Subject: Hand-guided recapper for rows of eight tubes

Hello,

We supply laboratories with storage tubes in 96-place racks, and lend them the tools to handle the tubes. The tools stay ours, and our technicians repair them at the lab's bench with hand tools. We need a hand-guided recapper that unscrews the caps of one row of eight, carries them and screws them back on. We would place 500 a year. It is a mid-priced instrument.

The racks follow ANSI/SLAS, with 9 mm pitch. Caps are 8 to 8.8 mm across. Each has a socket 5.6 to 5.7 mm wide and over 7 mm deep, with six ribs that reach in to a radius of 2.2 to 2.6 mm. Caps in a row can differ by 2 mm in height. Each must be tightened to 60 mN m, give or take 10. A stuck row needs 80 mN m on every cap at once. The thread takes one and a half turns, and a row should take no more than 3 s. Busy labs open and close 50 racks a day.

The hand should carry no more than 0.9 kg, on a grip body under 45 mm across. Letting go of a row of caps should take under 40 N. Anything pulled by the whole hand must survive 100 N, and anything pulled by one finger 30 N. No grease or wear may fall into open tubes. Everything is wiped daily with disinfectant.

Whatever stays on the bench may take 180 mm of width and 260 mm of depth, under a shelf at 900 mm. The whole should weigh less than 4.5 kg. It must reach every row of a rack standing right beside it, offer a place to park the tool, and not tip over in either case. Supply is 24 V DC, 18 W at most, and IEC 61326-1 applies for interference.

Please tell us what you would propose.

Regards

---

**What the hand can carry**

The torques set the drive. Tightening eight caps takes 8 × 60 = 480 mN m, and a stuck row takes 8 × 80 = 640 mN m, both before friction. One and a half turns in 3 s needs 30 rpm. A 28 mm planetary gearmotor rated 0.6 N m at 60 rpm does the turns in 1.5 s, and gives 1.2 N m for a moment. It also fits the grip: a body 37 × 34 mm with 2 mm walls leaves 30 mm inside.

Eight separate motors would each have to be under 9 mm across, so one motor drives all. A battery in the handpiece would do away with the cable. But I estimate the handpiece at 0.75 kg without one, and six cells of 45 g would take it past 0.9 kg. They would also be one more thing to replace. So the controller stays in a stand, fed by a desk adapter, and a hose brings the wires to the hand.

**Turning eight caps alike at 9 mm pitch**

A toothed belt hardly wraps the inner pulleys of a straight row. Gears that mesh directly with their neighbours turn every second cap the wrong way. So each shank carries a 14-tooth pinion of module 0.5, with an 18-tooth idler between each two, 6.86 mm off the row on alternate sides. All eight then turn alike at 1:1. The pinions are 8.4 mm across their tips, so they pass each other at 9 mm.

The motor sits over shank 4, 4.5 mm from the row's middle, and drives it through a jaw coupling. If one cap is frozen, a single mesh may see the whole 1.2 N m: 1,200 / 3.59 = 334 N. On teeth 6.4 mm wide that is 334 / (6.4 × 0.5) = 104 MPa, times about 3 for the tooth form. Shanks and idlers are therefore 16MnCr5, hobbed and case-hardened at the teeth. They run in flanged sintered bushes, half of them in an aluminium deck and half in a gear case under it. The hand's push goes through the bush flanges into the deck. Only at shank 4 can the coupling's spider pass some of it to the gearbox.

Motor current shows only the sum of eight torques, so it can't tighten each cap alike. Each shank gets its own ratchet clutch: three teeth 1 mm high, with 30° ramps for tightening and upright flanks for loosening. The spring gives about 2.6 N/mm × 5.8 mm = 15 N, and near 18 N with the teeth on their crests. I expect slip at 55 to 70 mN m, depending on friction, so each spring bears on a nut with M4 × 0.5 thread. Three turns either way shift the force by 3.9 N, about a fifth. Each channel is set to 60 on a gauge at its bit, and then locked.

**Gripping a cap and letting it go**

The bits are stainless sleeves with six flutes that bear on the ribs' flanks. With the shortest ribs only 0.15 mm overlaps. At 80 mN m that gives 80 / (6 × 0.15 × 3.5 × 2.68) = 9.5 MPa. A 5° taper behind the lands wedges in the socket's mouth, 6.1 to 6.6 mm from the tip, and carries the cap. Each bit floats 3 mm on a light spring, against the 2 mm asked for.

A perforated plate pushes the caps off. It rests 10.5 mm above the tips and ends 2.5 mm above them, well below where the caps wedge. With the bits fully pushed up it still clears neighbouring caps of the same height by about 0.4 mm. Four rods carry it, standing where the alternating idlers leave room.

A hand lever drives the rods through two steel arms, 28.5 mm long, that straddle the coupling. If the caps take 40 N and the return springs 16 N, a hand that pulls 80 mm above the pivot, near the lever's end, gives 56 × 28.5 / 80 = 20 N. I allow about 5 N more for the rods, which rub in their guides. Arms of 42 mm would take 29 N before friction, and would press 13.5 mm off the row's middle. The short ones press right at it, but need half as much travel again. So the lever leans 13.5° out, to stay clear of the grip, and the hand has some 72 mm to span at its end.

The clutches are greased and sit above open tubes. The acetal guide plate under them therefore has a trough that surrounds their rings, with a felt strip on its floor.

**What stays on the bench**

The base is 158 mm square: a moulded ABS shell on a 10 mm steel plate with two legs behind, whose 2.3 kg is the ballast. Two bent aluminium plates form a mast that leans back. The parked handpiece hangs on a knob at its front, over the base. A polyurethane hose, 11 mm across, leaves the mast head upward and arches over to the handpiece, with a stock coil spring round its first part.

A stiffer hose would carry more of the handpiece but would also pull harder on the stand. This one lifts only about 1 N of the handpiece's 7, and mainly steadies it. On a square plate, I estimate, the floor's reaction would lie 54 mm behind the middle while the handpiece is being hung up, and the rear feet would reach 72 mm. That would leave 18 mm: with 30 N of stand, a push of 30 × 18 / 410 = 1.3 N at the knob would tip it backward. So the plate's legs, each 33 mm wide, run 91 mm further back and carry the rear feet out to 163 mm. Their 4.3 N bring the reaction to (30 × 54 + 4.3 × 124) / 34.3 = 63 mm, and it takes 34.3 × 100 / 410 = 8.4 N to tip the stand backward. That is more than the handpiece's whole weight, which I take for the push of a parking hand. Sideways the feet reach only 68 mm, and 34.3 × 68 / 410 = 5.7 N tips it. That is less than the same push, so as drawn the handpiece must be hung up from the front, and this miss stays open. Feet 11 mm further out, at the full 180 mm of width, would bring only 34.3 × 79 / 410 = 6.6 N, so the knob must come lower too: a plate heavy enough to do the rest would take the whole past 4.5 kg.

At 500 a year, moulds pay for the housings: base shell, two grip shells, top cap, key panel and head cover. They are shaped to need no slides. Flat metal parts are cut by laser, and most others are milled or turned, so no other part waits for a mould.

Motor, coupling, bushes, switches, hose, fittings and support spring are bought. The motor comes with chokes and capacitors built in, since its leads run unscreened beside those of the keys. One eight-core harness runs through mast and hose. Its three base plugs are staggered so that they pass the 7.7 mm bore one behind the other.

**Building it and getting back in**

Gears go into the deck, and the gear case closes over them with two screws of its own. Each clutch is then built up and pinned on its shank. The motor on its bridge follows, then lever, guide plate and bits. Torque is set before the head cover goes on. The grip shells close round everything last, and the handpiece's hose joins the mast. The base plate with the control board goes on at the end, once the harness is drawn down and plugged in.

For repair, four M2 screws free the ejector plate, and each bit comes off once its pin is pushed out. With the grip open and the ejector plate and head cover off, a long key passes through holes in the guide plate to the bridge's screws. The motor then comes off with the bits in place and the gear case still shut.

**Against the brief**

- Tightening to 60 ± 10 mN m: set on each channel; to be tested over life, since it depends on friction.
- Loosening at 80 mN m each: 0.64 of 1.2 N m, the rest left for friction; to be tested.
- Height differences: met, 3 mm.
- Time for a row: met, 1.5 s of turning.
- Fifty racks a day: 1,200 runs, or half an hour of turning; brush life to be tested.
- Handpiece: about 0.75 kg, to be weighed. Grip body: met, 37 × 34 mm, or 39 mm over the cap's rim, against 45 mm. The lever, the trigger and the cap's hook stand outside that.
- Release force: about 25 N near the lever's end, to be tested; missed if the fingers pull less than (56 × 28.5 / 80 + 5) × 80 / 40 = 50 mm above the pivot, where it passes 40 N. With arms of 42 mm that limit would lie at 69 mm. The lever needs a rest that keeps the fingers above the 50 mm, which isn't in the model yet.
- 100 N on the lever: 80 MPa in the lever and just under 100 MPa in the arms. The 3 mm pivot pin sees (431 × 1.5 + 140 × 4) / 2.65 = 455 MPa in bending, too much for a plain one, so it is hardened. The ejector plate is 3 mm thick: if one middle cap takes the whole push, it sees 131 MPa, where 2 mm would see 131 × 9 / 4 = 295 MPa, and its 5052-H32 yields at about 190 MPa. The extension plate, which the arms press on, sees up to 70 × 23.5 × 6 / (3.3 × 4²) = 187 MPa beside the coupling, and its 6061-T6 yields at about 240 MPa. All this is to be tested, as is a tug of 100 N on the hose, or on the parked handpiece and so on its hook. 30 N on the trigger: met, about 17 MPa in the ribs that stop it, whose PC-ABS yields at about 50 MPa.
- Bench space: met by base and mast, 158 mm wide and about 251 mm deep over legs and button, of 180 and 260 mm. How far the parked hose bulges above them is to be tested.
- Shelf: met. Even folded flat, the 735 mm hose stays under 800 mm with the handpiece lifted 150 mm, and the shelf is at 900 mm.
- Total mass: about 4.2 kg as drawn, of which the plate's legs are 0.44 kg. The leads may add 0.1 kg, so the whole is to be weighed. The desk adapter is in neither this nor the bench space; the buyer must be asked whether it counts.
- Reach: the farthest row lies some 260 mm from the hose's root, and I estimate 350 mm. Reach is to be tested, and so are parking and tipping, above all sideways, where the stand must first be changed as said.
- Supply: 24 × 0.7 + 0.5 = 17.3 W before the button's light, so close to 18 W that it is to be tested.
- Clean tubes, disinfectant on the ABS and PC-ABS, interference and repair at the bench: to be tested. For daily wiping, the blackened support spring and outer screws must become stainless or coated, and the bare aluminium of lever, deck and ejector plate anodised.
- Price: not costed, so mid-priced isn't shown; parts, moulds and assembly are to be costed at 500 a year.

Two weak spots remain. In loosening, only the motor's current limit protects a cap, so one frozen cap among free ones can take nearly the whole 1.2 N m and lose its ribs. The shank's pin hole would then see about 250 MPa in shear. Before release, the clutches' upright flanks must become steep ramps that slip somewhat above 80 mN m. And the bits are drawn from the range of cap sizes in the brief, so they must be tried on real caps before the first batch.

design.py (build123d, millimetres) builds the pieces and their assembly, and ends with product, the parts list, where each made piece names the folder of its shop programs. Its other words: bodies: what moves as one, the first standing still; joins: how the copies of a body hold; joints: a tree, each at 0 in the pose drawn; loose: taken away before the rest moves; stops: copies that meet at the end of a range; couples: gears, screws, belts and cables; followers: pushed along until they touch; springs: their two ends; cables: drawn only; order: each copy with the way it comes from, and how far; show: about six seconds of the product at work; flexes: a piece that bends as the hinge; slings: cloth or cord fast to two bodies; in_place: wound, tied or threaded where it sits; yearly: how many are made in a year; spec: the ratings, loads, sizes and flows of such a product; drives: what moves each axis; tools: tool points with their payload; tolerances: datums, sizes and fits that matter, by piece. Part 1 of 3:

FILE: design.py
"""Eight-channel screw cap recapper: base, mast, sprung hose and handpiece."""
import functools
import math

from build123d import *


# ---- Base
BASE_W = 158  # square, at the shell's lower rim
BASE_R = 15
BASE_H = 85
BASE_WALL = 3
BASE_DRAFT = 1
PLATE_T = 10  # the steel bottom plate is the ballast
PLATE_BEVEL, PLATE_BEVEL_ANGLE = 6, 30
PANEL_W = 151.5
PANEL_R = 12.2
PANEL_PLAY = 0.8  # in the moulded recess, before the panel is coated
PANEL_T = 2
FOOT_D, FOOT_TIP_D, FOOT_H, FOOT_SEAT = 20, 17, 10, 2.8
FOOT_SPAN = 122
PLATE_BACK, LEG_W, LEG_R = 170, 33, 10  # two legs of the bottom plate carry the rear feet, so that a parking hand doesn't tip the stand backward
REAR_FOOT_Y = 156  # as far back as the bevel lets them stand
BOSS_SPAN = (114, 56)
BOSS_D, BOSS_BORE, BOSS_FLOOR = 12, 10, 11
INSERT_D, INSERT_L = 5, 8
MAST_WINDOW = (46, 27)  # under the top panel
BUTTON_X, BUTTON_Z, BUTTON_HOLE = 44, 26, 22.2  # 22 mm panel push button
SOCKET_X, SOCKET_Z, SOCKET_HOLE = 45, 20, 12.2  # 5.5 x 2.5 barrel socket
CONTROL_SIZE, CONTROL_AT, CONTROL_HOLES = (76, 56), (-8, -8), (68, 48)
HEADERS = {"supply": (33, 12), "button": (33, -8), "motor": (17, 23), "signals": (6, 23), "rail": (-5, 23)}  # on the control board
CONTROL_HOLE = 3.2
NUT_SEAT = 2  # of the panel nuts, as sold
BOARD_T = 1.6
BOARD_SPACER = 6
SHELL_Z = FOOT_H + PLATE_T
BASE_TOP = SHELL_Z + BASE_H

# ---- Mast; outlines are (y, z) or (y, z, corner radius)
MAST_GAP = 30
MAST_T = 3
MAST_Y = 60
MAST_TOP = 402
MAST_FRONT, MAST_BACK, MAST_CROWN = 46, 80, 141
MAST_NOSE, MAST_NOSE_Z = 63, 396  # the grip of the hung handpiece lies between the two noses, and its head on the flanges
MAST_KNEE_Z, MAST_KNEE_R = 353, 30
MAST_BOW = (152, 342, 150)
MAST_LEAN = 18
TONGUE_W, TONGUE_Z = 24, 58
TONGUE_SCREWS = (66, 84)
TAB_AT = (51, 172)  # lower end of the flange's front face
TAB_L, TAB_W, TAB_OUT, TAB_BEND_R = 58, 16.5, 8, 3
TAB_SCREW_X, TAB_SCREW_SPAN = 8, 46
SPLICE_W, SPLICE_L, SPLICE_T = 23, 56, 5
MAST_FOOT_D = 26
MAST_FOOT_H = BASE_H - PANEL_T
FOOT_WINDOW, FOOT_WINDOW_Z = (16, 48, 5.5), 44
FOOT_THREAD, FOOT_DOWEL = (5, 12), (4, 8)  # diameter and depth
FOOT_SCREW_SPAN, FOOT_DOWEL_SPAN = 18, 16
GLAND_Z, GLAND_H, GLAND_FRONT, GLAND_BACK = 322, 27, 107, 142
GLAND_SCREW_SPAN, GLAND_SCREW_Y, GLAND_SCREW_BORE, GLAND_SCREW_SEAT = 18, 113, 8, 20
HEAD_Z = GLAND_Z + GLAND_H
HEAD_OUTLINE = [(GLAND_FRONT, HEAD_Z), (GLAND_BACK, HEAD_Z), (146, 362, 20), (139, MAST_TOP), (73, MAST_TOP), (73, 400), (GLAND_FRONT, 361, 20)]
HEAD_SCREW = (138, 362)
HEAD_PIN, HEAD_PIN_D, HEAD_PIN_SEAT, HEAD_PIN_SOCKET = (116, 388), 3, 8.2, (3.2, 2)  # blind in the plates; keeps the head from turning on its screws
HOSE_Y = 128
HOSE_SEAT_D, HOSE_SEAT = 12, 22  # takes the hose tail, and keeps the hose down on its barbs
HOSE_SCREW_Z, HOSE_SCREW_WAY = 388, 5.5  # in the sloping front of the mast head
HOSE_SCREW, HOSE_SCREW_WALL = (5, 8), 10
KNOB_Y, KNOB_D, KNOB_H, KNOB_R = 78, 10, 13, 4
KNOB_NECK, KNOB_NECK_H = 6, 4  # the eye of the top cap drops over the head and lies behind it
KNOB_THREAD = (3, 8)
SEAT_T, SEAT_FRONT = 3, 71
SEAT_BOSS, SEAT_H, SEAT_R, SEAT_EDGE = 29, 19, 4, 1
SEAT_FLOOR = 5.5
SEAT_THREAD, GLAND_THREAD = (3, 9), (4, 11)  # in the mast head
SEAT_SCREW_SPAN, SEAT_SCREW_Y = 20, 102

# ---- Hose and support spring
HOSE_D, HOSE_BORE = 11, 8
FITTING_THREAD, FITTING_PITCH, FITTING_THREAD_L = 16, 1.5, 15  # M16 x 1.5 conduit thread
FITTING_H, FITTING_D, FITTING_AF, FITTING_GRIP = 27, 19.5, 17, 16
FITTING_Y = 61
FITTING_SEAT = 17  # depth of the threads that take it
MAST_HOSE_BENDS = (140, 287, 35)  # heights of its two bends, and their radius
COIL_D, COIL_WIRE, COIL_PITCH, COIL_TURNS = 18, 2.2, 9.3, 28  # mean diameter
COIL_POCKET, COIL_SCREW, COIL_SCREW_RISE = 20.8, 2, 2.2
ARCH_Z = 422
ARCH_BENDS = [(85, 15), (390, 33), (45, 39), (115, 62.5), (165, 42), (480, 6.5), (355, -18)]  # radius and angle of each bend, from the mast head to the handpiece
COLLAR_D, COLLAR_H, COLLAR_EDGE, COLLAR_TURN = 20, 8, 0.6, 205
EAR_OUT, EAR_W, EAR_R, COLLAR_SCREW, COLLAR_SCREW_OUT = 13, 14, 2, 2.5, 10
COLLAR_SLIT, COLLAR_SPIGOT = 1.5, (15, 4)  # drawn up by 1, it grips the hose with 100 N against the coil's 7
TAIL_L, TAIL_PLAY, TAIL_BORE, TAIL_FLAT = 14, 0.1, 7.7, (6, 1)  # the hose screw stands in this sunk flat, so the tail neither lifts nor turns
BARBS, BARB_D, BARB_ROOT, BARB_TIP, BARB_SLOPE_L, BARB_LAND, BARB_GAP = 3, 9.6, 9, 8.6, 3, 0.3, 1
BARB_PITCH = BARB_SLOPE_L + BARB_LAND + BARB_GAP
TAIL_Z = MAST_TOP - HOSE_SEAT
FLARE_D, FLARE_RUN_OUT = 11.8, 2  # of the hose on its tail
HARNESS_D, TIE_Z = 4.5, 84.5  # a cable tie under the base's fitting takes the pull off the plug
HAND_SWING, HAND_TURN = -53, -61  # of the hose's arch and of the row of bits, from the base's front edge

# ---- Handpiece; heights are above the tips of the bits
PITCH, CHANNELS = 9, 8  # one row of an ANSI/SLAS 96-place rack
ROW = [(k - (CHANNELS - 1) / 2) * PITCH for k in range(CHANNELS)]
DRIVEN = 3  # the shank under the motor
MOTOR_X = ROW[DRIVEN]
HEAD_L, HEAD_W, HEAD_R = 90, 38, 6
WALL = 2
COVER_Z, COVER_DRAFT, COVER_EDGE = 49, 1, 2
COVER_SCREW, COVER_SCREW_SPAN = 2.5, 25
DECK_Z, BAND_T, DECK_T = 82, 3, 7
DECK_TOP = DECK_Z + DECK_T
DECK_STEP = WALL + 0.4
COUPLING_WELL = (16, 0.5)
SHOULDER_Z, SHOULDER_SLOPE, SHOULDER_R, NECK_R = 104, 20, 10, 6
GRIP_BACK, GRIP_FRONT, GRIP_W, GRIP_R = -21, 16, 34, 15
GRIP_DRAFT = 1.5
GRIP_TOP, CAP_SLOPE = 270, 18
GRIP_SCREWS = [(-37.3, 98), (37.3, 98), (-12, 207), (-12, 258)]  # on the far side
GRIP_SCREW_SEAT, GRIP_SCREW_HOLE = 3.5, 2.4
PEGS, PEG_D, PEG_HOLE = [(-20, 100), (6.5, 100)], 3.8, 4  # hold the shells on the motor bridge
LEVER_SLOT = (-35.5, -23.5, 111, 121)
BOARD_RIBS, RIB_T = (214, 250), 1.5
SADDLE_Z, SADDLE_W, SADDLE_D = 262.5, 9, 4  # the two shells squeeze the harness here
CAP_H, CAP_T, CAP_PROUD = 5, 2.6, 0.7
HOOK_X, HOOK_R, HOOK_ROOT_R = -27, 7.5, 12
EYE_D = 10.5  # takes the hanger knob
CAP_BOSS_D, CAP_BOSS = 21, (267, 280)
CAP_TAB_T, CAP_CORE = 2, 14
KEYS_W, KEYS_Z, KEYS_R, KEYS_PROUD = 16, 210.5, 3, 0.3
KEYS_INSIDE = WALL + 0.15
KEY_HEIGHTS, LAMP_Z = (239, 219.5), 230
KEY_D, LAMP_D = 6, 5
SWITCH_X, SWITCH_W, SWITCH_SPAN, SWITCH_SCREWS = 6, 22, (204, 258), (213.5, 246)  # the board behind the keys
HARNESS_PLUG_Z, MOTOR_PLUG_Z, SWITCH_HOLE, MICRO_HOLE = 253.5, 207.6, 2.4, 1.4
MOTOR_SOCKET, MOTOR_SOCKET_MOUTH, MOTOR_PLUG, MOTOR_PLUG_IN = (5.75, 4.05, 4.25), 2.7, (3.75, 5.7, 3), 3.5  # JST GH, entered from below; its mouth lies that far under its pads
MICRO_Z, MICRO_Y, MICRO_PINS = 225, -1.5, (-5.08, 0, 5.08)
MICRO_HINGE, MICRO_LEVER, MICRO_LIFT, MICRO_PLUNGER_X, MICRO_SWING = (-5.4, 5.3, 2.9), (10.8, 0.3, 3.2), 12.5, -1.5, 10.5  # as sold
TRIGGER_W, TRIGGER_PIVOT, TRIGGER_SLOT = 10, (-15.5, 238), (219.5, 241.5)
TRIGGER_PIN, TRIGGER_HOLE = 2, 2.1
TRIGGER_LEG_X, TRIGGER_WELL = -3.5, (6, 2)  # its spring stands on the switch board, round the lower screw's head
TRIGGER_SWING, TRIGGER_STOP_Y = 7, 3.4  # the leg then lands on the lower rib of each shell, with the switch's lever midway between switching and its limit
TRIGGER_OUTLINE = [(-12.5, 241, 2), (-20, 241, 2), (-40, 222.5, 1.5), (-27, 225, 6), (-22, 220.6, 1), (-18.5, 220.6, 1.6), (-18.5, 217, 0.5), (-12, 217, 3), (-7, 209, 1),
                   (TRIGGER_LEG_X, 209, 0.5), (TRIGGER_LEG_X, 227.5, 0.5), (-12.5, 229, 3)]
TRIGGER_WIRE, TRIGGER_OD, TRIGGER_COILS, TRIGGER_FREE = 0.5, 5.6, 7, 15.5  # 65 N mm at rest; the motor starts at 5 N on the tip
TRIGGER_FITTED = SWITCH_X - TRIGGER_LEG_X + TRIGGER_WELL[1]

# Bits; each floats on its spindle, and so follows its own cap
BIT_L, BIT_D, BIT_END_D, BIT_END_L, BIT_NOSE_D, BIT_NOSE_L = 31, 7.5, 5.8, 14, 3.5, 2.5
# A cap has a socket of 5.6 to 5.7, with six ribs that reach in to a radius of 2.2 to 2.6. The flutes drive their flanks over about 3.5, with 12 MPa at most at 100 mN m.
BIT_KEY_D, BIT_KEY_L, BIT_TAPER = 5.5, 5.5, 5
FLUTES, FLUTE_W, FLUTE_FLOOR, FLUTE_L = 6, 1.5, 2.1, 7
FLUTE_MOUTH, FLUTE_MOUTH_ANGLE = 4, 60  # brings the lands to points, which turn the bit in between the ribs
STEM_D, STEM_PLAY = 6, 0.05
STEM_Z, STEM_BORE = 22, 4
PIN_D, PIN_L, PIN_SLOT = 1.5, 8, 1.9  # the slots clear an ISO 8752 pin, whose ends stand up to 1.8 across
FLOAT, FLOAT_PIN_Z, FLOAT_Z = 3, 24.5, 16
FLOAT_WIRE, FLOAT_OD, FLOAT_COILS, FLOAT_FREE = 0.4, 5.4, 3, 8.5  # 1.5 to 3.3 N
FLOAT_FITTED = STEM_Z - FLOAT_Z
GUIDE_Z, GUIDE_T, GUIDE_SIZE = COVER_Z + WALL, 8, (84.4, 32.4, 4)
GUIDE_FLOOR, GUIDE_SLOT, GUIDE_HOLE = 2, 9, 6.1  # the slot catches what the clutches shed
GUIDE_ACCESS = 2.5  # a key reaches the bridge's screws, so the motor comes off with the bits in place
WIPER_T, WIPER_HOLE, WIPER_PRESS = 1, 6.2, 0.2  # felt on the slot's floor soaks up what drips from the rings, and stands clear of the spindles

# Clutches; each is closed on its own shank, and is packed with NLGI 2 PTFE grease, NSF H1
RING_Z, RING_D, RING_BORE, RING_T = 56, 8, 6, 1.5
TEETH, TOOTH_H, TOOTH_ANGLE, RAMP = 3, 1, 45, 30
SLIP_TURN = 2 * TOOTH_ANGLE  # its ramps then lie on the spindle's
PILOT_D, PILOT_PLAY, PILOT_L, PILOT_FLOAT, KEEPER_THREAD = 3, 0.03, 12, 0.25, (2, 7)  # the spindle hangs free on a screw's head, clear of the pilot's ground corner, and the hand's push takes it up to a shoulder
PILOT_PLACE = 0.05  # either way, on both ends of the pilot and on the seat of that screw's head
SLIP_T, SLIP_BORE, SLIP_PLAY, SLIP_LIFT, SLIP_SPARE = 4.5, 3.5, 0.12, 1.45, 0.3  # the teeth ride over even with the spindle pushed up to its shoulder
SLIP_PIN_Z = RING_Z + 3.8  # the pin, slit up, drives the slip gear at its rim, so it slides freely under torque
SPIGOT_D, SLIP_SPIGOT_L, SEAT_SPIGOT_L, SPRING_SEAT_D, SPRING_SEAT_T = 5.7, 1.5, 3, 8, 2
SEAT_SLOTS, SEAT_SLOT_W, SEAT_SLOT_DEPTH = 6, 1.5, 1.3  # for a pin key of 1.4, from either side of the row
SETTING_PITCH, SETTING_SPAN = 0.5, (65, 73.2)  # M4 x 0.5: three turns of the spring seat each way, of 4.5 mN m each, bring 49 to 77 mN m to 60
CLUTCH_WIRE, CLUTCH_OD, CLUTCH_COILS, CLUTCH_FITTED, CLUTCH_FREE = 0.75, 7.5, 4, 8, 13.8  # ends ground; 18 N over the teeth: before setting it slips at 55 to 70 mN m with friction of 0.10 to 0.17
CLUTCH_Z = RING_Z + TOOTH_H + SLIP_T

# Gear train, greased as the clutches; an idler between each two shanks turns them all alike
MODULE, PRESSURE_ANGLE, BACKLASH = 0.5, 20, 0.02
PINION, IDLER = (14, 0.4), (18, 0)  # teeth and shift
IDLER_Y = math.sqrt((MODULE * ((PINION[0] + IDLER[0]) / 2 + PINION[1])) ** 2 - (PITCH / 2) ** 2)
GEAR_Z, GEAR_L, GEAR_FLOAT, THRUST_D, THRUST_L = 77.5, 6.8, 0.2, 5.6, 0.2
JOURNAL_D, JOURNAL_PLAY, JOURNAL_L = 4, 0.03, 4
BUSH_D, BUSH_FLANGE = 6, (8, 1)
PINION_ROOM, IDLER_ROOM, ROOM_SLOT = 9.2, 10.6, 6
CASE_Z = GEAR_Z - JOURNAL_L
CASE_FLOOR, DECK_ROOM = JOURNAL_L - BUSH_FLANGE[1], GEAR_Z + GEAR_L + GEAR_FLOAT + BUSH_FLANGE[1] - DECK_Z
CASE_CORNERS = [(37.7, 3, 3), (30, 13.7, 5), (16, 16.2, 5)]  # a quarter of its outline
CASE_SCREW, CASE_SCREWS, CASE_ROD_HOLE = 2.5, [(-9, -9.5), (0, 9.5)], 4.5
CASE_SEAT_W, CASE_SEAT = 5, 1.5  # sinks the screws' heads out of the pin key's way
BRIDGE_SCREWS, DOWEL_D, DOWEL_X = (26, 27.6), 2.5, 8
BRIDGE_THREAD, BRIDGE_DOWEL = (2.5, 7), (DOWEL_D, 5)
SPACER_SPAN, SPACER_D, SPACER_SPIGOT = (75, 22), 7, (5, 1)
SPACER_THREAD, SPACER_SEAT, SPIGOT_PLAY = (3, 8), 1.2, 0.05
SPACER_L = DECK_Z - GUIDE_Z - GUIDE_T

# Motor and bridge
MOTOR_Z, MOTOR_D, MOTOR_GEAR, MOTOR_CAN, MOTOR_SHAFT, MOTOR_SHAFT_L, MOTOR_PILOT, MOTOR_PCD = 120, 28, 33, 38, 6, 16, 16, 22
MOTOR_TAG, MOTOR_SEAT = 9, 16.1
BRIDGE_X, BRIDGE_W, CHANNEL_W = (-33, 17), 32.6, 22.6
CEILING_Z, CEILING_X, BRIDGE_TOP, BRIDGE_EDGE = 112, -22, 114, 1.5
COUPLING_D, COUPLING_L, COUPLING_HUB, COUPLING_Z = 14, 22, 7, 89

# Ejector
EJECTOR_SIZE, EJECTOR_T, EJECTOR_Z, EJECTOR_HOLE = (76, 22, 4), 3, 10.5, 6.5
STROKE = 8
ROD_Y, ROD_D, NEAR_RODS = 8, 4, 54
FAR_RODS = 36
ROD_HOLE, ROD_THREAD = 4.1, (2, 5)
YOKE_SIZE, YOKE_T, YOKE_WINDOW = (62, 22, 3), 4, 15.5
YOKE_Z = DECK_TOP + STROKE
ROD_L = YOKE_Z - EJECTOR_Z - EJECTOR_T
RETURN_WIRE, RETURN_OD, RETURN_COILS, RETURN_FREE, RETURN_WELL = 0.4, 5.6, 6, 18, (6, 4.5)
RETURN_FITTED = STROKE + RETURN_WELL[1]
PIVOT, PIVOT_D, PIVOT_HOLE = (-28.5, 106), 3, 3.05
LEVER_W, LEVER_T, LEVER_L, LEVER_LEAN, LEVER_TIP, LEVER_TIP_LEAN, LEVER_EDGE = 16, 6, 72, 13.5, 15, 38, 0.8
HUB_R, NOSE_R, ARM_L, ARM_T, ARM_DOWEL, LUG = 4.5, 3, 28.5, 3, (7, -0.4), (8.5, 11.5)  # from the pivot; the arms press at the row's middle
NOSE_DROP = PIVOT[1] - YOKE_Z - YOKE_T - NOSE_R

LEAD_IN = 0.3
PIN_PRESS = 0.02  # under size, for an m6 dowel
REAM_STOCK, REAM_ROOM = 0.15, 1
SUNK_HEAD = 2.24  # ISO 10642, in diameters
THREAD_PITCH = {2: 0.4, 2.5: 0.45, 3: 0.5, 4: 0.7, 5: 0.8, 16: FITTING_PITCH}
CLEARANCE = {2: 2.2, 2.5: 2.9, 3: 3.4, 4: 4.5, 5: 5.5}
UP = (Align.CENTER, Align.CENTER, Align.MIN)
DOWN = (Align.CENTER, Align.CENTER, Align.MAX)


def sin(a):
    return math.sin(math.radians(a))


def cos(a):
    return math.cos(math.radians(a))


def tan(a):
    return math.tan(math.radians(a))


def grid(dx, dy, x=0, y=0):
    return [(x + i * dx / 2, y + j * dy / 2) for i in (-1, 1) for j in (-1, 1) if (dx or i > 0) and (dy or j > 0)]


def facing(at, way):
    """A place whose z axis points along way."""
    return Plane(at, z_dir=way).location


def outline(corners):
    """A polygon; a third number rounds that corner."""
    with BuildSketch() as sketch:
        Polygon(*[c[:2] for c in corners], align=None)
        for x, y, r in (c for c in corners if len(c) > 2):
            fillet(sketch.vertices().sort_by_distance((x, y, 0))[0], r)
    face = sketch.sketch.face()
    return face if face.normal_at().Z > 0 else -face


def link(end, r0, r1):
    """Two circles, at the origin and at end, and the tangents between them."""
    way = math.degrees(math.atan2(end[1], end[0]))
    side = math.degrees(math.acos((r0 - r1) / math.hypot(*end)))
    near = [(r0 * cos(way + a), r0 * sin(way + a)) for a in (side, 180, -side)]
    far = [(end[0] + r1 * cos(way + a), end[1] + r1 * sin(way + a)) for a in (-side, 0, side)]
    with BuildSketch() as sketch:
        with BuildLine():
            ThreePointArc(*near)
            Line(near[2], far[0])
            ThreePointArc(*far)
            Line(far[2], near[0])
        make_face()
    return sketch.sketch


def bore(d, depth):
    """A plain hole that goes down from the origin."""
    return Solid.make_cylinder(d / 2, depth, Plane((0, 0, -depth)))


def pilot_depth(d, depth):
    return depth + 3 * THREAD_PITCH[d]


def tapped(d, depth):
    """A blind thread with its tap drill's run-out."""
    return bore(d, depth).fuse(bore(d - THREAD_PITCH[d], pilot_depth(d, depth)))


def led_in(d, depth):
    """A hole with a chamfered mouth."""
    return bore(d, depth).fuse(Solid.make_cone(d / 2, d / 2 + LEAD_IN, LEAD_IN, Plane((0, 0, -LEAD_IN))))


def reamed(d, depth):
    """A blind reamed hole, and the drilled one that runs on under it."""
    return led_in(d, depth).fuse(bore(d - REAM_STOCK, depth + REAM_ROOM))


def countersink(d, depth):
    """Clearance hole and seat for an ISO 10642 head."""
    return bore(CLEARANCE[d], depth).fuse(Solid.make_cone(0, SUNK_HEAD * d / 2, SUNK_HEAD * d / 2, Plane((0, 0, -SUNK_HEAD * d / 2))))


# ---------------------------------------------------------------- base
def wall_y(z):
    """The shell's outer face at that height above its rim."""
    return BASE_W / 2 - z * tan(BASE_DRAFT)


def base_block(inset, top):
    with BuildPart() as block:
        with BuildSketch():
            RectangleRounded(BASE_W - 2 * inset, BASE_W - 2 * inset, BASE_R - inset)
        extrude(amount=top, taper=BASE_DRAFT)
    return block.part


def make_base_shell(drilled=True):
    floor = BASE_H - PANEL_T
    with BuildPart() as shell:
        add(base_block(0, BASE_H))
        add(base_block(BASE_WALL, floor - BASE_WALL), mode=Mode.SUBTRACT)
        fillet(shell.faces().filter_by(Axis.Z).sort_by(Axis.Z)[1].edges(), BASE_WALL / 2)
        with BuildSketch(Plane.XY.offset(floor)):
            RectangleRounded(PANEL_W + PANEL_PLAY, PANEL_W + PANEL_PLAY, PANEL_R + PANEL_PLAY / 2)
        extrude(amount=PANEL_T, mode=Mode.SUBTRACT)
        with BuildSketch(Plane.XY.offset(floor)):
            with Locations((0, MAST_Y)):
                RectangleRounded(*MAST_WINDOW, 1)
        extrude(amount=-BASE_WALL - 1, mode=Mode.SUBTRACT)
        with Locations(*grid(*BOSS_SPAN)):  # screw pillars, cored from under the panel
            Cone(BOSS_D / 2, BOSS_D / 2 + floor * tan(BASE_DRAFT), floor, align=UP)
            Cylinder(INSERT_D / 2, INSERT_L + 1, align=UP, mode=Mode.SUBTRACT)
            with Locations((0, 0, BOSS_FLOOR)):
                Cone(BOSS_BORE / 2 - (floor - BOSS_FLOOR) * tan(BASE_DRAFT), BOSS_BORE / 2, floor - BOSS_FLOOR, align=UP, mode=Mode.SUBTRACT)
        if drilled:
            with Locations(BUTTON_PLACE):
                Hole(BUTTON_HOLE / 2, 2 * BASE_WALL)
            with Locations(SOCKET_PLACE):
                Hole(SOCKET_HOLE / 2, 2 * BASE_WALL)
    return shell.part


BUTTON_PLACE = Location((BUTTON_X, -wall_y(BUTTON_Z), BUTTON_Z), (90 - BASE_DRAFT, 0, 0))
SOCKET_PLACE = Location((SOCKET_X, wall_y(SOCKET_Z), SOCKET_Z), (BASE_DRAFT - 90, 0, 0))
FEET = grid(FOOT_SPAN, 0, y=-FOOT_SPAN / 2) + grid(FOOT_SPAN, 0, y=REAR_FOOT_Y)
CONTROL_SCREWS = grid(*CONTROL_HOLES, *CONTROL_AT)


def make_bottom_plate():
    with BuildPart() as plate:
        with BuildSketch():
            half, inside = BASE_W / 2, BASE_W / 2 - LEG_W
            add(outline([(-half, -half, BASE_R), (half, -half, BASE_R), (half, PLATE_BACK, BASE_R), (inside, PLATE_BACK, LEG_R),
                         (inside, half, LEG_R), (-inside, half, LEG_R), (-inside, PLATE_BACK, LEG_R), (-half, PLATE_BACK, BASE_R)]))
        extrude(amount=PLATE_T)
        under = plate.faces().sort_by(Axis.Z)[0]
        chamfer(under.edges(), PLATE_BEVEL * tan(PLATE_BEVEL_ANGLE), PLATE_BEVEL, reference=under)
        for places, d in ((FEET, 4), (CONTROL_SCREWS, 3), (grid(*BOSS_SPAN), CLEARANCE[4]), (grid(FOOT_SCREW_SPAN, 0, y=MAST_Y), CLEARANCE[5]), (grid(0, FOOT_DOWEL_SPAN, y=MAST_Y), FOOT_DOWEL[0] - PIN_PRESS)):
            with Locations(*places):
                Hole(d / 2)
    return plate.part


def make_top_panel():
    with BuildPart() as panel:
        with BuildSketch():
            RectangleRounded(PANEL_W, PANEL_W, PANEL_R)
            with Locations(*grid(MAST_GAP + MAST_T, 0, y=MAST_Y)):
                Rectangle(MAST_T + 0.6, TONGUE_W + 0.6, mode=Mode.SUBTRACT)
            with Locations((0, FITTING_Y)):
                Circle(FITTING_THREAD / 2 + 0.15, mode=Mode.SUBTRACT)
        extrude(amount=PANEL_T)
    return panel.part


def make_control_board():
    with BuildPart() as board:
        with BuildSketch():
            Rectangle(*CONTROL_SIZE)
            with Locations(*grid(*CONTROL_HOLES)):
                Circle(CONTROL_HOLE / 2, mode=Mode.SUBTRACT)
        extrude(amount=BOARD_T)
    return board.part


# ---------------------------------------------------------------- mast
def make_mast_foot():
    with BuildPart() as foot:
        Box(MAST_GAP, MAST_FOOT_D, MAST_FOOT_H, align=UP)
        with BuildSketch(Plane.XZ):  # the harness leaves through this window
            with Locations((0, FOOT_WINDOW_Z)):
                RectangleRounded(*FOOT_WINDOW)
        extrude(amount=MAST_FOOT_D, both=True, mode=Mode.SUBTRACT)
        with Locations((0, FITTING_Y - MAST_Y, MAST_FOOT_H)):
            add(bore(FITTING_THREAD, FITTING_SEAT), mode=Mode.SUBTRACT)
            add(bore(FITTING_THREAD - FITTING_PITCH, MAST_FOOT_H - FOOT_WINDOW_Z), mode=Mode.SUBTRACT)
        with Locations(*[facing((0, 0, z - SHELL_Z), (1, 0, 0)) for z in TONGUE_SCREWS]):
            Hole(2)
        with Locations(*[facing((x, y, 0), (0, 0, -1)) for x, y in grid(FOOT_SCREW_SPAN, 0)]):
            add(tapped(*FOOT_THREAD), mode=Mode.SUBTRACT)
        with Locations(*[facing((x, y, 0), (0, 0, -1)) for x, y in grid(0, FOOT_DOWEL_SPAN)]):
            add(reamed(*FOOT_DOWEL), mode=Mode.SUBTRACT)
    return foot.part


def on_tab(along, behind):
    """(y, z) measured from the lower end of the flanges' front face."""
    return TAB_AT[0] + along * sin(MAST_LEAN) + behind * cos(MAST_LEAN), TAB_AT[1] + along * cos(MAST_LEAN) - behind * sin(MAST_LEAN)


def mast_outline(tab_edge):
    """The side plate, with its flange out to that distance behind the flanges' front face."""
    root = on_tab(0, TAB_OUT)
    knee = (root[0] + (MAST_KNEE_Z - root[1]) * tan(MAST_LEAN), MAST_KNEE_Z, MAST_KNEE_R)
    front, back = MAST_Y - TONGUE_W / 2, MAST_Y + TONGUE_W / 2
    return outline([(MAST_FRONT, BASE_TOP), (front, BASE_TOP), (front, TONGUE_Z, 3), (back, TONGUE_Z, 3), (back, BASE_TOP), (MAST_BACK, BASE_TOP), MAST_BOW,
                    (MAST_CROWN, MAST_TOP), (MAST_NOSE, MAST_TOP, 1.5), (MAST_NOSE, MAST_NOSE_Z, 4), knee, on_tab(TAB_L, TAB_OUT), on_tab(TAB_L, tab_edge), on_tab(0, tab_edge), root])


TAB_PLANE = Plane((0, *TAB_AT), x_dir=(1, 0, 0), z_dir=(0, sin(MAST_LEAN), cos(MAST_LEAN)))  # y points behind the flanges
TAB_FACE = (0, -cos(MAST_LEAN), sin(MAST_LEAN))
TAB_SCREWS = [on_tab((TAB_L + s * TAB_SCREW_SPAN) / 2, 0) for s in (-1, 1)]


def make_left_mast_plate():
    """Its outer face is x = 0."""
    outer = TAB_BEND_R + MAST_T
    with BuildPart() as plate:
        with BuildSketch(Plane.YZ):
            add(mast_outline(outer))
            with Locations(HEAD_SCREW, *[(MAST_Y, z) for z in TONGUE_SCREWS]):
                Circle(CLEARANCE[4] / 2, mode=Mode.SUBTRACT)
        extrude(amount=MAST_T)
        with BuildSketch(TAB_PLANE):
            with Locations((outer, outer)):
                Circle(outer)
                Circle(TAB_BEND_R, mode=Mode.SUBTRACT)
            Rectangle(outer, outer, align=Align.MIN, mode=Mode.INTERSECT)
            with Locations((outer, 0)):
                Rectangle(TAB_W - outer, MAST_T, align=Align.MIN)
        extrude(amount=TAB_L)
        with Locations(*[facing((MAST_GAP / 2 + MAST_T - TAB_SCREW_X, *at), TAB_FACE) for at in TAB_SCREWS]):
            Hole(CLEARANCE[3] / 2, MAST_T + 1)
        with Locations(facing((MAST_T, *HEAD_PIN), (1, 0, 0))):
            add(bore(*HEAD_PIN_SOCKET), mode=Mode.SUBTRACT)
    return plate.part


def make_right_mast_plate():
    return mirror(make_left_mast_plate(), Plane.YZ)


def make_splice():
    with BuildPart() as splice:
        with BuildSketch():
            RectangleRounded(SPLICE_W, SPLICE_L, 2)
        extrude(amount=SPLICE_T)
        with Locations(*grid(2 * TAB_SCREW_X, TAB_SCREW_SPAN)):
            Hole(1.5)
    return splice.part


GLAND_SCREWS = grid(GLAND_SCREW_SPAN, 0, y=GLAND_SCREW_Y)
SEAT_SCREWS = grid(SEAT_SCREW_SPAN, 0, y=SEAT_SCREW_Y)


def make_gland_block():
    with BuildPart() as block:
        with Locations((0, (GLAND_FRONT + GLAND_BACK) / 2)):
            Box(MAST_GAP, GLAND_BACK - GLAND_FRONT, GLAND_H, align=UP)
        with Locations(facing((0, HOSE_Y, 0), (0, 0, -1))):
            add(bore(FITTING_THREAD, FITTING_SEAT), mode=Mode.SUBTRACT)
            Hole((FITTING_THREAD - FITTING_PITCH) / 2)
        with Locations(*[facing((x, y, 0), (0, 0, -1)) for x, y in GLAND_SCREWS]):
            CounterBoreHole(CLEARANCE[4] / 2, GLAND_SCREW_BORE / 2, GLAND_SCREW_SEAT)
    return block.part


def make_mast_head():
    with BuildPart() as head:
        with BuildSketch(Plane.YZ):
            add(outline(HEAD_OUTLINE))
        extrude(amount=MAST_GAP / 2, both=True)
        with Locations((0, HOSE_Y, MAST_TOP)):
            Hole(HOSE_BORE / 2)
            add(led_in(HOSE_SEAT_D, HOSE_SEAT), mode=Mode.SUBTRACT)
        with Locations(facing((0, *HEAD_SCREW), (1, 0, 0))):
            Hole(2)
        with Locations(*[facing((s * MAST_GAP / 2, *HEAD_PIN), (s, 0, 0)) for s in (-1, 1)]):
            add(led_in(HEAD_PIN_D, HEAD_PIN_SEAT), mode=Mode.SUBTRACT)
        for y, d in ((HOSE_Y, HOSE_SCREW[0]), (HOSE_Y - HOSE_SEAT_D / 2 - HOSE_SCREW_WALL, HOSE_SCREW_WAY)):
            with Locations(facing((0, y, HOSE_SCREW_Z), (0, 1, 0))):
                add(bore(d, HOSE_Y - SEAT_FRONT), mode=Mode.SUBTRACT)
        with Locations(*[(x, y, MAST_TOP) for x, y in SEAT_SCREWS]):
            add(tapped(*SEAT_THREAD), mode=Mode.SUBTRACT)
        with Locations(*[facing((x, y, HEAD_Z), (0, 0, -1)) for x, y in GLAND_SCREWS]):
            add(tapped(*GLAND_THREAD), mode=Mode.SUBTRACT)
    return head.part


COIL_Z = MAST_TOP + SEAT_FLOOR + COIL_WIRE / 2
COIL_START = HAND_SWING + 180
COIL_SCREWS = [facing((0, HOSE_Y, COIL_Z - MAST_TOP + COIL_PITCH * (a - COIL_START) / 360 + COIL_SCREW_RISE), (cos(a), sin(a), 0)) for a in (180, 360)]  # each lies just over the first turn


def make_mast_cap():
    with BuildPart() as cap:
        with BuildSketch():
            with Locations((0, (SEAT_FRONT + HOSE_Y + SEAT_BOSS / 2) / 2)):
                RectangleRounded(MAST_GAP + 2 * MAST_T, HOSE_Y + SEAT_BOSS / 2 - SEAT_FRONT, SEAT_R)
        extrude(amount=SEAT_T)
        with BuildSketch():
            with Locations((0, HOSE_Y)):
                RectangleRounded(SEAT_BOSS, SEAT_BOSS, SEAT_R)
        extrude(amount=SEAT_H)
        chamfer(cap.edges().group_by(Axis.Z)[-1], SEAT_EDGE)
        with Locations((0, HOSE_Y, SEAT_H)):
            CounterBoreHole(HOSE_SEAT_D / 2, COIL_POCKET / 2, SEAT_H - SEAT_FLOOR)
        with Locations(*COIL_SCREWS):
            Cylinder(COIL_SCREW / 2, SEAT_BOSS, align=UP, mode=Mode.SUBTRACT)
        with Locations(facing((0, KNOB_Y, 0), (0, 0, -1))):
            add(countersink(KNOB_THREAD[0], SEAT_T), mode=Mode.SUBTRACT)
        with Locations(*[(x, y, SEAT_T) for x, y in SEAT_SCREWS]):
            add(countersink(3, SEAT_T), mode=Mode.SUBTRACT)
    return cap.part


KNOB_HEAD_Z = KNOB_NECK_H + (KNOB_D - KNOB_NECK) / 2


def make_hanger_knob():
    with BuildPart() as knob:
        with BuildSketch(Plane.XZ):
            add(outline([(0, 0), (KNOB_NECK / 2, 0), (KNOB_NECK / 2, KNOB_NECK_H), (KNOB_D / 2, KNOB_HEAD_Z), (KNOB_D / 2, KNOB_H, KNOB_R), (0, KNOB_H)]))
        revolve(axis=Axis.Z)
        with Locations(facing((0, 0, 0), (0, 0, -1))):
            add(tapped(*KNOB_THREAD), mode=Mode.SUBTRACT)
    return knob.part


# ---------------------------------------------------------------- hoses and support spring
ARCH = Location((0, HOSE_Y, 0), (0, 0, HAND_SWING))  # the hose arches in this frame's XZ plane
HOSE_END = CAP_BOSS[1] + FITTING_H - FITTING_GRIP
BEND_LENGTHS = [r * math.radians(abs(angle)) for r, angle in ARCH_BENDS]


def arch_at(run):
    """Out, up and lean of the hose at that length above the start of its first bend."""
    x, z, lean = 0, ARCH_Z, 0
    for (r, angle), length in zip(ARCH_BENDS, BEND_LENGTHS):
        turn, r = angle * min(max(run / length, 0), 1), math.copysign(r, angle)
        x, z = x + r * (cos(lean) - cos(lean + turn)), z + r * (sin(lean + turn) - sin(lean))
        lean, run = lean + turn, run - length
    return x, z, lean


HAND_OUT = arch_at(sum(BEND_LENGTHS))[0]
HAND = Location((HAND_OUT * cos(HAND_SWING), HOSE_Y + HAND_OUT * sin(HAND_SWING), 0), (0, 0, HAND_TURN))


def coil_turns():
    """For each turn of the spring: the wire's start in the XZ plane, and the lean of its axis."""
    turns, x, z, run, lean = [], -COIL_D / 2, COIL_Z, COIL_Z - ARCH_Z, 0
    for k in range(COIL_TURNS):
        new = round(arch_at(run + COIL_PITCH / 2)[2], 1) if k > 1 else 0
        run, lean = run - COIL_D / 2 * math.radians(new - lean) + COIL_PITCH, new
        turns.append((x, z, lean))
        x, z = x + COIL_PITCH * sin(lean), z + COIL_PITCH * cos(lean)
    return turns, run


def make_support_spring():
    """A straight coil, as the hose bends it."""
    points = []
    for x, z, lean in coil_turns()[0]:
        for step in range(bool(points), 13):
            a, rise = 30 * step, COIL_PITCH * step / 12
            across = COIL_D / 2 * (1 - cos(a))
            points.append((x + across * cos(lean) + rise * sin(lean), -COIL_D / 2 * sin(a), z - across * sin(lean) + rise * cos(lean)))
    with BuildPart() as spring:
        with BuildLine() as path:
            wire = Spline(*points)
        with BuildSketch(Plane(wire @ 0, z_dir=wire % 0)):
            Circle(COIL_WIRE / 2)
        sweep(path=path.line, is_frenet=True)
    return spring.part


COLLAR_RUN = coil_turns()[1] + COIL_WIRE / 2 + 0.1  # of the face that the spring bears on
COLLAR_SCREW_PLACE = facing((COLLAR_SCREW_OUT, EAR_W / 2, COLLAR_H / 2), (0, 1, 0))


def collar_outline():
    with BuildSketch() as ring:
        Circle(COLLAR_D / 2)
        Rectangle(EAR_OUT, EAR_W, align=(Align.MIN, Align.CENTER))
        fillet(ring.vertices().filter_by(lambda v: abs(v.Y) > EAR_W / 4), EAR_R)
    return ring.sketch


def make_spring_collar():
    """A slit clamp with its ear along x. The spring bears on z = 0."""
    with BuildPart() as collar:
        extrude(collar_outline(), amount=COLLAR_H)
        Cylinder(COLLAR_SPIGOT[0] / 2, COLLAR_SPIGOT[1], align=DOWN)
        chamfer(collar.edges().group_by(Axis.Z)[-1] + collar.edges().group_by(Axis.Z)[0], COLLAR_EDGE)
        Hole(HOSE_D / 2)
        Box(COLLAR_D, COLLAR_SLIT, 3 * COLLAR_H, align=(Align.MIN, Align.CENTER, Align.CENTER), mode=Mode.SUBTRACT)
        with Locations(COLLAR_SCREW_PLACE):
            CounterBoreHole(COLLAR_SCREW / 2, CLEARANCE[COLLAR_SCREW] / 2, EAR_W / 2)
    return collar.part


BARB_BACKS = [TAIL_L + BARB_GAP + k * BARB_PITCH for k in range(BARBS)]
TAIL_END = TAIL_L + BARBS * BARB_PITCH


def make_hose_tail():
    """The barbed end of the arch hose, which is pushed on warm. It stands on z = 0, with its flat toward -y."""
    r, root, crest = (HOSE_SEAT_D - TAIL_PLAY) / 2, BARB_ROOT / 2, BARB_D / 2
    barbs = [corner for z in BARB_BACKS for corner in ((root, z - BARB_GAP), (root, z), (crest, z), (crest, z + BARB_LAND))]
    with BuildPart() as tail:
        with BuildSketch(Plane.XZ):
            add(outline([(0, 0), (r - LEAD_IN, 0), (r, LEAD_IN), (r, TAIL_L), *barbs, (BARB_TIP / 2, TAIL_END), (0, TAIL_END)]))
        revolve(axis=Axis.Z)
        with Locations(facing((0, 0, 0), (0, 0, -1))):
            add(led_in(TAIL_BORE, TAIL_END), mode=Mode.SUBTRACT)
        with Locations((0, TAIL_FLAT[1] - r, HOSE_SCREW_Z - TAIL_Z)):
            Box(HOSE_SEAT_D, r, TAIL_FLAT[0], align=(Align.CENTER, Align.MAX, Align.CENTER), mode=Mode.SUBTRACT)
    return tail.part


@functools.cache
def arch_line():
    with BuildLine(Plane.XZ) as line:
        Line((0, TAIL_Z + TAIL_END + FLARE_RUN_OUT), (0, ARCH_Z))
        for k, length in enumerate(BEND_LENGTHS):
            ThreePointArc(*[arch_at(sum(BEND_LENGTHS[:k]) + part * length)[:2] for part in (0, 0.5, 1)])
        Line(arch_at(sum(BEND_LENGTHS))[:2], (HAND_OUT, HOSE_END))
    return line.wire()


def mast_line():
    low, high, r = MAST_HOSE_BENDS
    out = FITTING_H - FITTING_GRIP
    with BuildLine(Plane.YZ) as line:
        FilletPolyline((FITTING_Y, BASE_TOP + out), (FITTING_Y, low), (HOSE_Y, high), (HOSE_Y, GLAND_Z - out), radius=r)
    return line.wire()


def hose_along(line):
    with BuildPart() as hose:
        with BuildSketch(Plane(line @ 0, z_dir=line % 0)):
            Circle(HOSE_D / 2)
            Circle(HOSE_BORE / 2, mode=Mode.SUBTRACT)
        sweep(path=line)
    return hose.part


def make_arch_hose():
    low, high = TAIL_Z + TAIL_L, TAIL_Z + TAIL_END
    with BuildPart() as hose:
        add(hose_along(arch_line()))
        with BuildSketch(Plane.XZ):  # swollen by the tail; the bore has its free size, 1 under the roots of the barbs
            add(outline([(HOSE_BORE / 2, low), (FLARE_D / 2, low), (FLARE_D / 2, high), (HOSE_D / 2, high + FLARE_RUN_OUT), (HOSE_BORE / 2, high + FLARE_RUN_OUT)]))
        revolve(axis=Axis.Z)
    return hose.part


def make_mast_hose():
    return hose_along(mast_line())


def make_hose_fitting():
    with BuildPart() as fitting:
        Cylinder(FITTING_THREAD / 2, FITTING_THREAD_L, align=DOWN)
        Cylinder(FITTING_D / 2, 1.5, align=UP)
        with BuildSketch():
            RegularPolygon(FITTING_AF / 2, 6, major_radius=False)
        extrude(amount=8)
        Cylinder(FITTING_AF / 2 - 0.1, FITTING_H, align=UP)
        with Locations((0, 0, FITTING_H)):
            Cone(FITTING_D / 2 - 0.7, FITTING_D / 2, FITTING_GRIP, align=DOWN)  # sleeve that the hose is pushed into
        chamfer(fitting.edges().group_by(Axis.Z)[-1] + fitting.edges().group_by(Axis.Z)[0], 0.6)
        with BuildSketch(Plane.XZ.offset(FITTING_AF / 2)):  # release tab
            with Locations((0, FITTING_H - FITTING_GRIP / 2 + 1)):
                RectangleRounded(5, 6, 1)
        extrude(amount=1.6)
        with Locations((0, 0, FITTING_H)):
            CounterBoreHole(HOSE_BORE / 2, HOSE_D / 2, FITTING_GRIP)
    return fitting.part


# ---------------------------------------------------------------- handpiece: skin
CAP_NORMAL = (sin(CAP_SLOPE), 0, cos(CAP_SLOPE))
KEYS_BACK = SWITCH_X + BOARD_T


def cap_plane(above):
    """The sloping top of the grip, or a plane that far above it."""
    return Plane((0, 0, GRIP_TOP + above), x_dir=(cos(CAP_SLOPE), 0, -sin(CAP_SLOPE)), z_dir=CAP_NORMAL)


def grip_section(z, blend, wall, slant, past):
    """Half a section between the head's (blend 0) and the grip's (blend 1), wall inside the skin, which slants there from upright."""
    def mix(a, b):
        return a + (b - a) * blend
    back, front = mix(-HEAD_L / 2, GRIP_BACK) + wall * cos(slant), mix(HEAD_L / 2, GRIP_FRONT) - wall * cos(slant)
    half, r, z = mix(HEAD_W, GRIP_W) / 2 - wall, mix(HEAD_R, GRIP_R) - wall, z - wall * sin(slant)
    lean = GRIP_DRAFT / math.sqrt(cos(slant))
    edges, feet, tops = [], [], []
    for end, way in ((front, 1), (back, -1)):
        x = end - way * ((half - r) * tan(lean) + r / cos(lean))
        arc = [(x + way * r * cos(a), half - r + r * sin(a), z) for a in (lean, 45, 90)]
        feet.append((end + way * past * tan(lean), -past, z))
        tops.append(arc[2])
        edges.append([Edge.make_line(feet[-1], arc[0]), Edge.make_three_point_arc(*arc)] if way > 0 else [Edge.make_three_point_arc(*arc[::-1]), Edge.make_line(arc[0], feet[-1])])
    return Wire([*edges[0], Edge.make_line(*tops), *edges[1], Edge.make_line(feet[1], feet[0])])


def shoulder_rows():
    """Height, blend and slant at even steps over the shoulder: a round, a slope and a cove."""
    run, steep = HEAD_L / 2 - GRIP_FRONT, 90 - SHOULDER_SLOPE
    slope = (run - (SHOULDER_R + NECK_R) * (1 - cos(steep))) / sin(steep)
    first, last = SHOULDER_R * math.radians(steep), NECK_R * math.radians(steep)
    rows = []
    for k in range(17):
        s = (first + slope + last) * k / 16
        a, flat, b = steep * min(s / first, 1), min(max(s - first, 0), slope), steep * max(s - first - slope, 0) / last
        inward = SHOULDER_R * (1 - cos(a)) + flat * sin(steep) + NECK_R * (cos(steep - b) - cos(steep))
        up = SHOULDER_R * sin(a) + flat * cos(steep) + NECK_R * (sin(steep) - sin(steep - b))
        rows.append((SHOULDER_Z + up, inward / run, a - b))
    return rows


@functools.cache
def grip_body(wall=0, past=0):
    """The solid half of head and grip on the +y side, wall inside the skin, and past beyond its open faces."""
    rows = shoulder_rows()
    sections = [grip_section(z, blend, wall, slant, past) for z, blend, slant in rows]
    with BuildPart() as body:
        add(Solid.make_loft(sections))
        extrude(Face(sections[0]), amount=SHOULDER_Z - DECK_Z - BAND_T + past, dir=(0, 0, -1))
        extrude(Face(sections[-1]), amount=GRIP_TOP + 20 - rows[-1][0], dir=(0, 0, 1))
        split(bisect_by=cap_plane(past), keep=Keep.BOTTOM)
    return body.part


def drafted(x0, x1, z0, z1, y0, y1, draft=1):
    """A block of that size at y0, which narrows toward y1."""
    with BuildPart() as block:
        with BuildSketch(Plane(((x0 + x1) / 2, y0, (z0 + z1) / 2), x_dir=(1, 0, 0), z_dir=(0, y1 - y0, 0))):
            Rectangle(x1 - x0, z1 - z0)
        extrude(amount=abs(y1 - y0), taper=draft)
    return block.part


def key_strip(play, out=0):
    """The key panel's outline, through the grip's front wall."""
    half, low = KEYS_W / 2 + play, KEYS_Z - play
    with BuildPart() as strip:
        with BuildSketch(Plane.YZ.offset(GRIP_FRONT - 5)):
            add(outline([(half, GRIP_TOP + out), (-half, GRIP_TOP + out), (-half, low + 0.15, KEYS_R), (0, low), (half, low + 0.15, KEYS_R)]))
        extrude(amount=6 + out)
    return strip.part


def post(at, d, y0, y1, draft=0.6):
    """A round of diameter d at y0, which widens toward y1."""
    return Solid.make_cone(d / 2, d / 2 + abs(y1 - y0) * tan(draft), abs(y1 - y0), Plane((at[0], y0, at[1]), z_dir=(0, y1 - y0, 0)))


def grip_windows(out=0):
    """The notches for lever, trigger and key panel; out carries them on past the skin."""
    return [drafted(*LEVER_SLOT[:3], LEVER_SLOT[3] + out, LEVER_W / 2 + 0.5, -1, -1), drafted(GRIP_BACK - 1 - out, GRIP_BACK + 4, *TRIGGER_SLOT, TRIGGER_W / 2 + 0.25, -1, -1),
            key_strip(0.1, out)]

TRIGGER_STOP_X = TRIGGER_PIVOT[0] + (TRIGGER_LEG_X - TRIGGER_PIVOT[0]) / cos(TRIGGER_SWING) + (TRIGGER_PIVOT[1] - BOARD_RIBS[0] + RIB_T / 2) * tan(TRIGGER_SWING)


def grip_half(screwed):
    """One shell, built on the +y side; the screws go in from the one that is screwed."""
    deep = HEAD_W / 2
    with BuildPart() as inside:
        for at in GRIP_SCREWS:
            add(post(at, 7.2 if screwed else 4.4, CAP_TAB_T / 2 * (at == GRIP_SCREWS[-1]), deep))
        for at in PEGS:
            add(post(at, PEG_D, BRIDGE_W / 2 - 3, deep))
        add(post(TRIGGER_PIVOT, 4.8, TRIGGER_W / 2 + 0.2, deep))
        for z, back, end in zip(BOARD_RIBS, (TRIGGER_STOP_X, SWITCH_X - 5), (TRIGGER_STOP_Y, SWITCH_W / 2 - 2)):  # both back the board, and the lower one stops the trigger
            add(drafted(back, SWITCH_X - 0.15, z - RIB_T / 2, z + RIB_T / 2, end, deep, -0.6))
        add(drafted(-SADDLE_W / 2, SADDLE_W / 2, SADDLE_Z - RIB_T / 2, SADDLE_Z + RIB_T / 2, 0.5, deep, -0.6))
        with Locations((0, 0, SADDLE_Z)):
            Cylinder(SADDLE_D / 2, 2 * WALL, mode=Mode.SUBTRACT)
        add(grip_body(WALL / 2, 1), mode=Mode.INTERSECT)
    with BuildPart() as shell:
        add(grip_body())
        add(grip_body(WALL, 1), mode=Mode.SUBTRACT)
        add(inside.part)
        add(grip_windows(), mode=Mode.SUBTRACT)
        with Locations(facing((TRIGGER_PIVOT[0], 0, TRIGGER_PIVOT[1]), (0, -1, 0))):
            add(bore(TRIGGER_HOLE, 8.2), mode=Mode.SUBTRACT)
        add([post(at, GRIP_SCREW_HOLE, GRIP_SCREW_SEAT, 0) if screwed else post(at, 1.6, 7.5, 0) for at in GRIP_SCREWS], mode=Mode.SUBTRACT)
        if screwed:
            add([post(at, 4.6, GRIP_SCREW_SEAT, deep + 1) for at in GRIP_SCREWS], mode=Mode.SUBTRACT)
    return shell.part


def make_far_grip_shell():
    return grip_half(True)


def make_near_grip_shell():
    return mirror(grip_half(False), Plane.XZ)


def grip_oval(proud):
    """The grip's whole section, that far outside its skin."""
    with BuildSketch() as oval:
        with Locations(((GRIP_BACK + GRIP_FRONT) / 2, 0)):
            RectangleRounded(GRIP_FRONT - GRIP_BACK + 2 * proud, GRIP_W + 2 * proud, GRIP_R + proud)
    return oval.sketch


def cap_slice(section, low, high, draft=0):
    """What lies between two sloping planes of a body of that section, which widens upward by draft."""
    with BuildPart() as piece:
        with BuildSketch(Plane.XY.offset(GRIP_TOP - 12)):
            add(section)
        extrude(amount=32, taper=-draft)
        split(bisect_by=cap_plane(low), keep=Keep.TOP)
        split(bisect_by=cap_plane(high), keep=Keep.BOTTOM)
    return piece.part


def make_top_cap(drilled=True):
    under = CAP_H - CAP_T
    middle = GRIP_BACK + GRIP_R + 2
    with BuildSketch() as lid:
        add(grip_oval(CAP_PROUD + 0.1))
        with Locations((middle, 0)):
            add(link((HOOK_X - middle, 0), HOOK_ROOT_R, HOOK_R))
        fillet(lid.vertices().filter_by(lambda v: HOOK_X < v.X < middle - HOOK_ROOT_R and abs(v.Y) > HOOK_R), 4)
    with BuildPart() as cap:
        add(cap_slice(lid.sketch, under, CAP_H))
        fillet(cap.faces().sort_by(Axis((0, 0, 0), CAP_NORMAL))[-1].edges(), 1)
        with Locations((HOOK_X, 0, GRIP_TOP)):
            Hole(EYE_D / 2)
        add(cap_slice(grip_oval(CAP_PROUD - 0.5), 0, under, 1))
        add(cap_slice(grip_oval(-WALL - 0.4), -2.5, 0, 1))  # lip inside the shells
        add(cap_slice(grip_oval(-WALL - 1.6), -3, under, -1), mode=Mode.SUBTRACT)
        with Locations((0, 0, CAP_BOSS[0])):
            Cone(CAP_BOSS_D / 2 - 0.2, CAP_BOSS_D / 2 + 0.1, CAP_BOSS[1] - CAP_BOSS[0], align=UP)
        x, z = GRIP_SCREWS[-1]
        with BuildSketch(Plane.XY.offset(z - 3.5)):  # tab that the top screw passes through
            with Locations((x, 0)):
                Rectangle(6, CAP_TAB_T - 0.1)
        extrude(amount=CAP_BOSS[1] - z + 3.5, taper=-0.6)
        split(bisect_by=cap_plane(CAP_H), keep=Keep.BOTTOM)
        with BuildPart(mode=Mode.PRIVATE) as seat:
            with Locations((0, 0, CAP_BOSS[1])):
                Cone(CAP_BOSS_D / 2 + 0.2, CAP_BOSS_D / 2, 10, align=DOWN)
            split(bisect_by=cap_plane(CAP_H - 1), keep=Keep.TOP)
        add(seat.part)
        with Locations((0, 0, CAP_BOSS[1])):
            Cone(CAP_CORE / 2, CAP_CORE / 2 - 0.25, CAP_BOSS[1] - CAP_BOSS[0], align=DOWN, mode=Mode.SUBTRACT)
        if drilled:
            with Locations((0, 0, CAP_BOSS[1])):
                add(bore(FITTING_THREAD, CAP_BOSS[1] - CAP_BOSS[0]), mode=Mode.SUBTRACT)
            with Locations(facing((x, 0, z), (0, 1, 0))):
                Hole(GRIP_SCREW_HOLE / 2, CAP_TAB_T)
    return cap.part


def make_key_panel():
    low, high = KEYS_Z, GRIP_TOP
    with BuildPart() as panel:
        with BuildSketch(Plane.XY.offset(low)):
            add(grip_oval(KEYS_PROUD))
            add(grip_oval(-KEYS_INSIDE), mode=Mode.SUBTRACT)
        extrude(amount=high - low)
        add(key_strip(0), mode=Mode.INTERSECT)
        split(bisect_by=cap_plane(0), keep=Keep.BOTTOM)
        with BuildPart(mode=Mode.PRIVATE) as rails:  # they lie behind the shells' edges and carry the board
            for s in (-1, 1):
                with BuildSketch(Plane.YZ.offset(KEYS_BACK)):
                    with Locations((s * (KEYS_W + 1) / 2, (low + SWITCH_SPAN[1] + 0.5) / 2)):
                        Rectangle(2.4, SWITCH_SPAN[1] - low - 0.5)
                extrude(amount=7, taper=-1)
            with BuildSketch(Plane.XY.offset(low)):
                add(grip_oval(-KEYS_INSIDE))
            extrude(amount=high - low, mode=Mode.INTERSECT)
        add(rails.part)
        with Locations(*[facing((KEYS_BACK, 0, z), (1, 0, 0)) for z in SWITCH_SCREWS]):
            Cone(2.2, 2.3, GRIP_FRONT - WALL - KEYS_BACK, align=UP)
            Cylinder(0.85, 6, align=UP, mode=Mode.SUBTRACT)
        for z, d in ((KEY_HEIGHTS[0], KEY_D + 0.6), (KEY_HEIGHTS[1], KEY_D + 0.6), (LAMP_Z, LAMP_D + 0.4)):
            with Locations(facing((GRIP_FRONT, 0, z), (1, 0, 0))):
                Hole(d / 2, 2 * WALL)
    return panel.part


def cover_block(inset):
    with BuildPart() as block:
        with BuildSketch(Plane.XY.offset(DECK_Z - COVER_Z)):
            RectangleRounded(HEAD_L - 2 * inset, HEAD_W - 2 * inset, HEAD_R - inset)
        extrude(amount=COVER_Z + inset - DECK_Z, taper=COVER_DRAFT)
    return block.part


RODS = grid(NEAR_RODS, 0, y=-ROD_Y) + grid(FAR_RODS, 0, y=ROD_Y)
SPACERS = grid(*SPACER_SPAN)
COVER_SCREWS = grid(0, COVER_SCREW_SPAN)
DOWELS = [(DOWEL_X, -BRIDGE_SCREWS[1] / 2), (0, BRIDGE_SCREWS[1] / 2)]
SHANKS = [(x, 0) for x in ROW]
IDLERS = [(x + PITCH / 2, IDLER_Y * (-1) ** k) for k, x in enumerate(ROW[:-1])]


def make_head_cover():
    with BuildPart() as cover:
        add(cover_block(0))
        fillet(cover.edges().group_by(Axis.Z)[0], COVER_EDGE)
        add(cover_block(WALL), mode=Mode.SUBTRACT)
        with BuildSketch():
            SlotCenterToCenter(ROW[-1] - ROW[0], PIN_L + 0.6)  # comes off over the bits and their pins
            with Locations(*RODS):
                Circle(ROD_D / 2 + 0.4)
            with Locations(*COVER_SCREWS):
                Circle(CLEARANCE[COVER_SCREW] / 2)
        extrude(amount=WALL, mode=Mode.SUBTRACT)
    return cover.part


TRIGGER_WELL_AT = (TRIGGER_LEG_X - TRIGGER_PIVOT[0], SWITCH_SCREWS[0] - TRIGGER_PIVOT[1], 0)


def make_trigger():
    with BuildPart() as trigger:
        with BuildSketch():
            add(outline([(x - TRIGGER_PIVOT[0], z - TRIGGER_PIVOT[1], r) for x, z, r in TRIGGER_OUTLINE]))
        extrude(amount=TRIGGER_W / 2, both=True)
        Hole(TRIGGER_HOLE / 2)
        with Locations(facing(TRIGGER_WELL_AT, (1, 0, 0))):
            add(bore(*TRIGGER_WELL), mode=Mode.SUBTRACT)
    return trigger.part


def lever_profile():
    knee = Vector(-sin(LEVER_LEAN), cos(LEVER_LEAN)) * LEVER_L
    tip = knee + Vector(-sin(LEVER_TIP_LEAN), cos(LEVER_TIP_LEAN)) * LEVER_TIP
    mitre = (LEVER_LEAN + LEVER_TIP_LEAN) / 2

    def side(at, lean, half, *radius):
        return (at.X + half * cos(lean), at.Y + half * sin(lean), *radius)
    half, wide = LEVER_T / 2, LEVER_T / 2 / cos(mitre - LEVER_LEAN)
    with BuildSketch() as profile:
        add(outline([side(Vector(), LEVER_LEAN, half), side(knee, mitre, wide, 8), side(tip, LEVER_TIP_LEAN, half - 1, 1.5), side(tip, LEVER_TIP_LEAN, -half + 1, 1.5),
                     side(knee, mitre, -wide, 8), side(Vector(), LEVER_LEAN, -half)]))
        add(link(ARM_DOWEL, HUB_R, HUB_R - 0.8))
        fillet(profile.vertices().filter_by(lambda v: 2 < v.Y < HUB_R + 1 and abs(v.X * cos(LEVER_LEAN) + v.Y * sin(LEVER_LEAN)) < half + 0.01 and
                                            abs(v.X * cos(LEVER_LEAN) + v.Y * sin(LEVER_LEAN)) > half - 0.01), 3.5)
    return profile.sketch
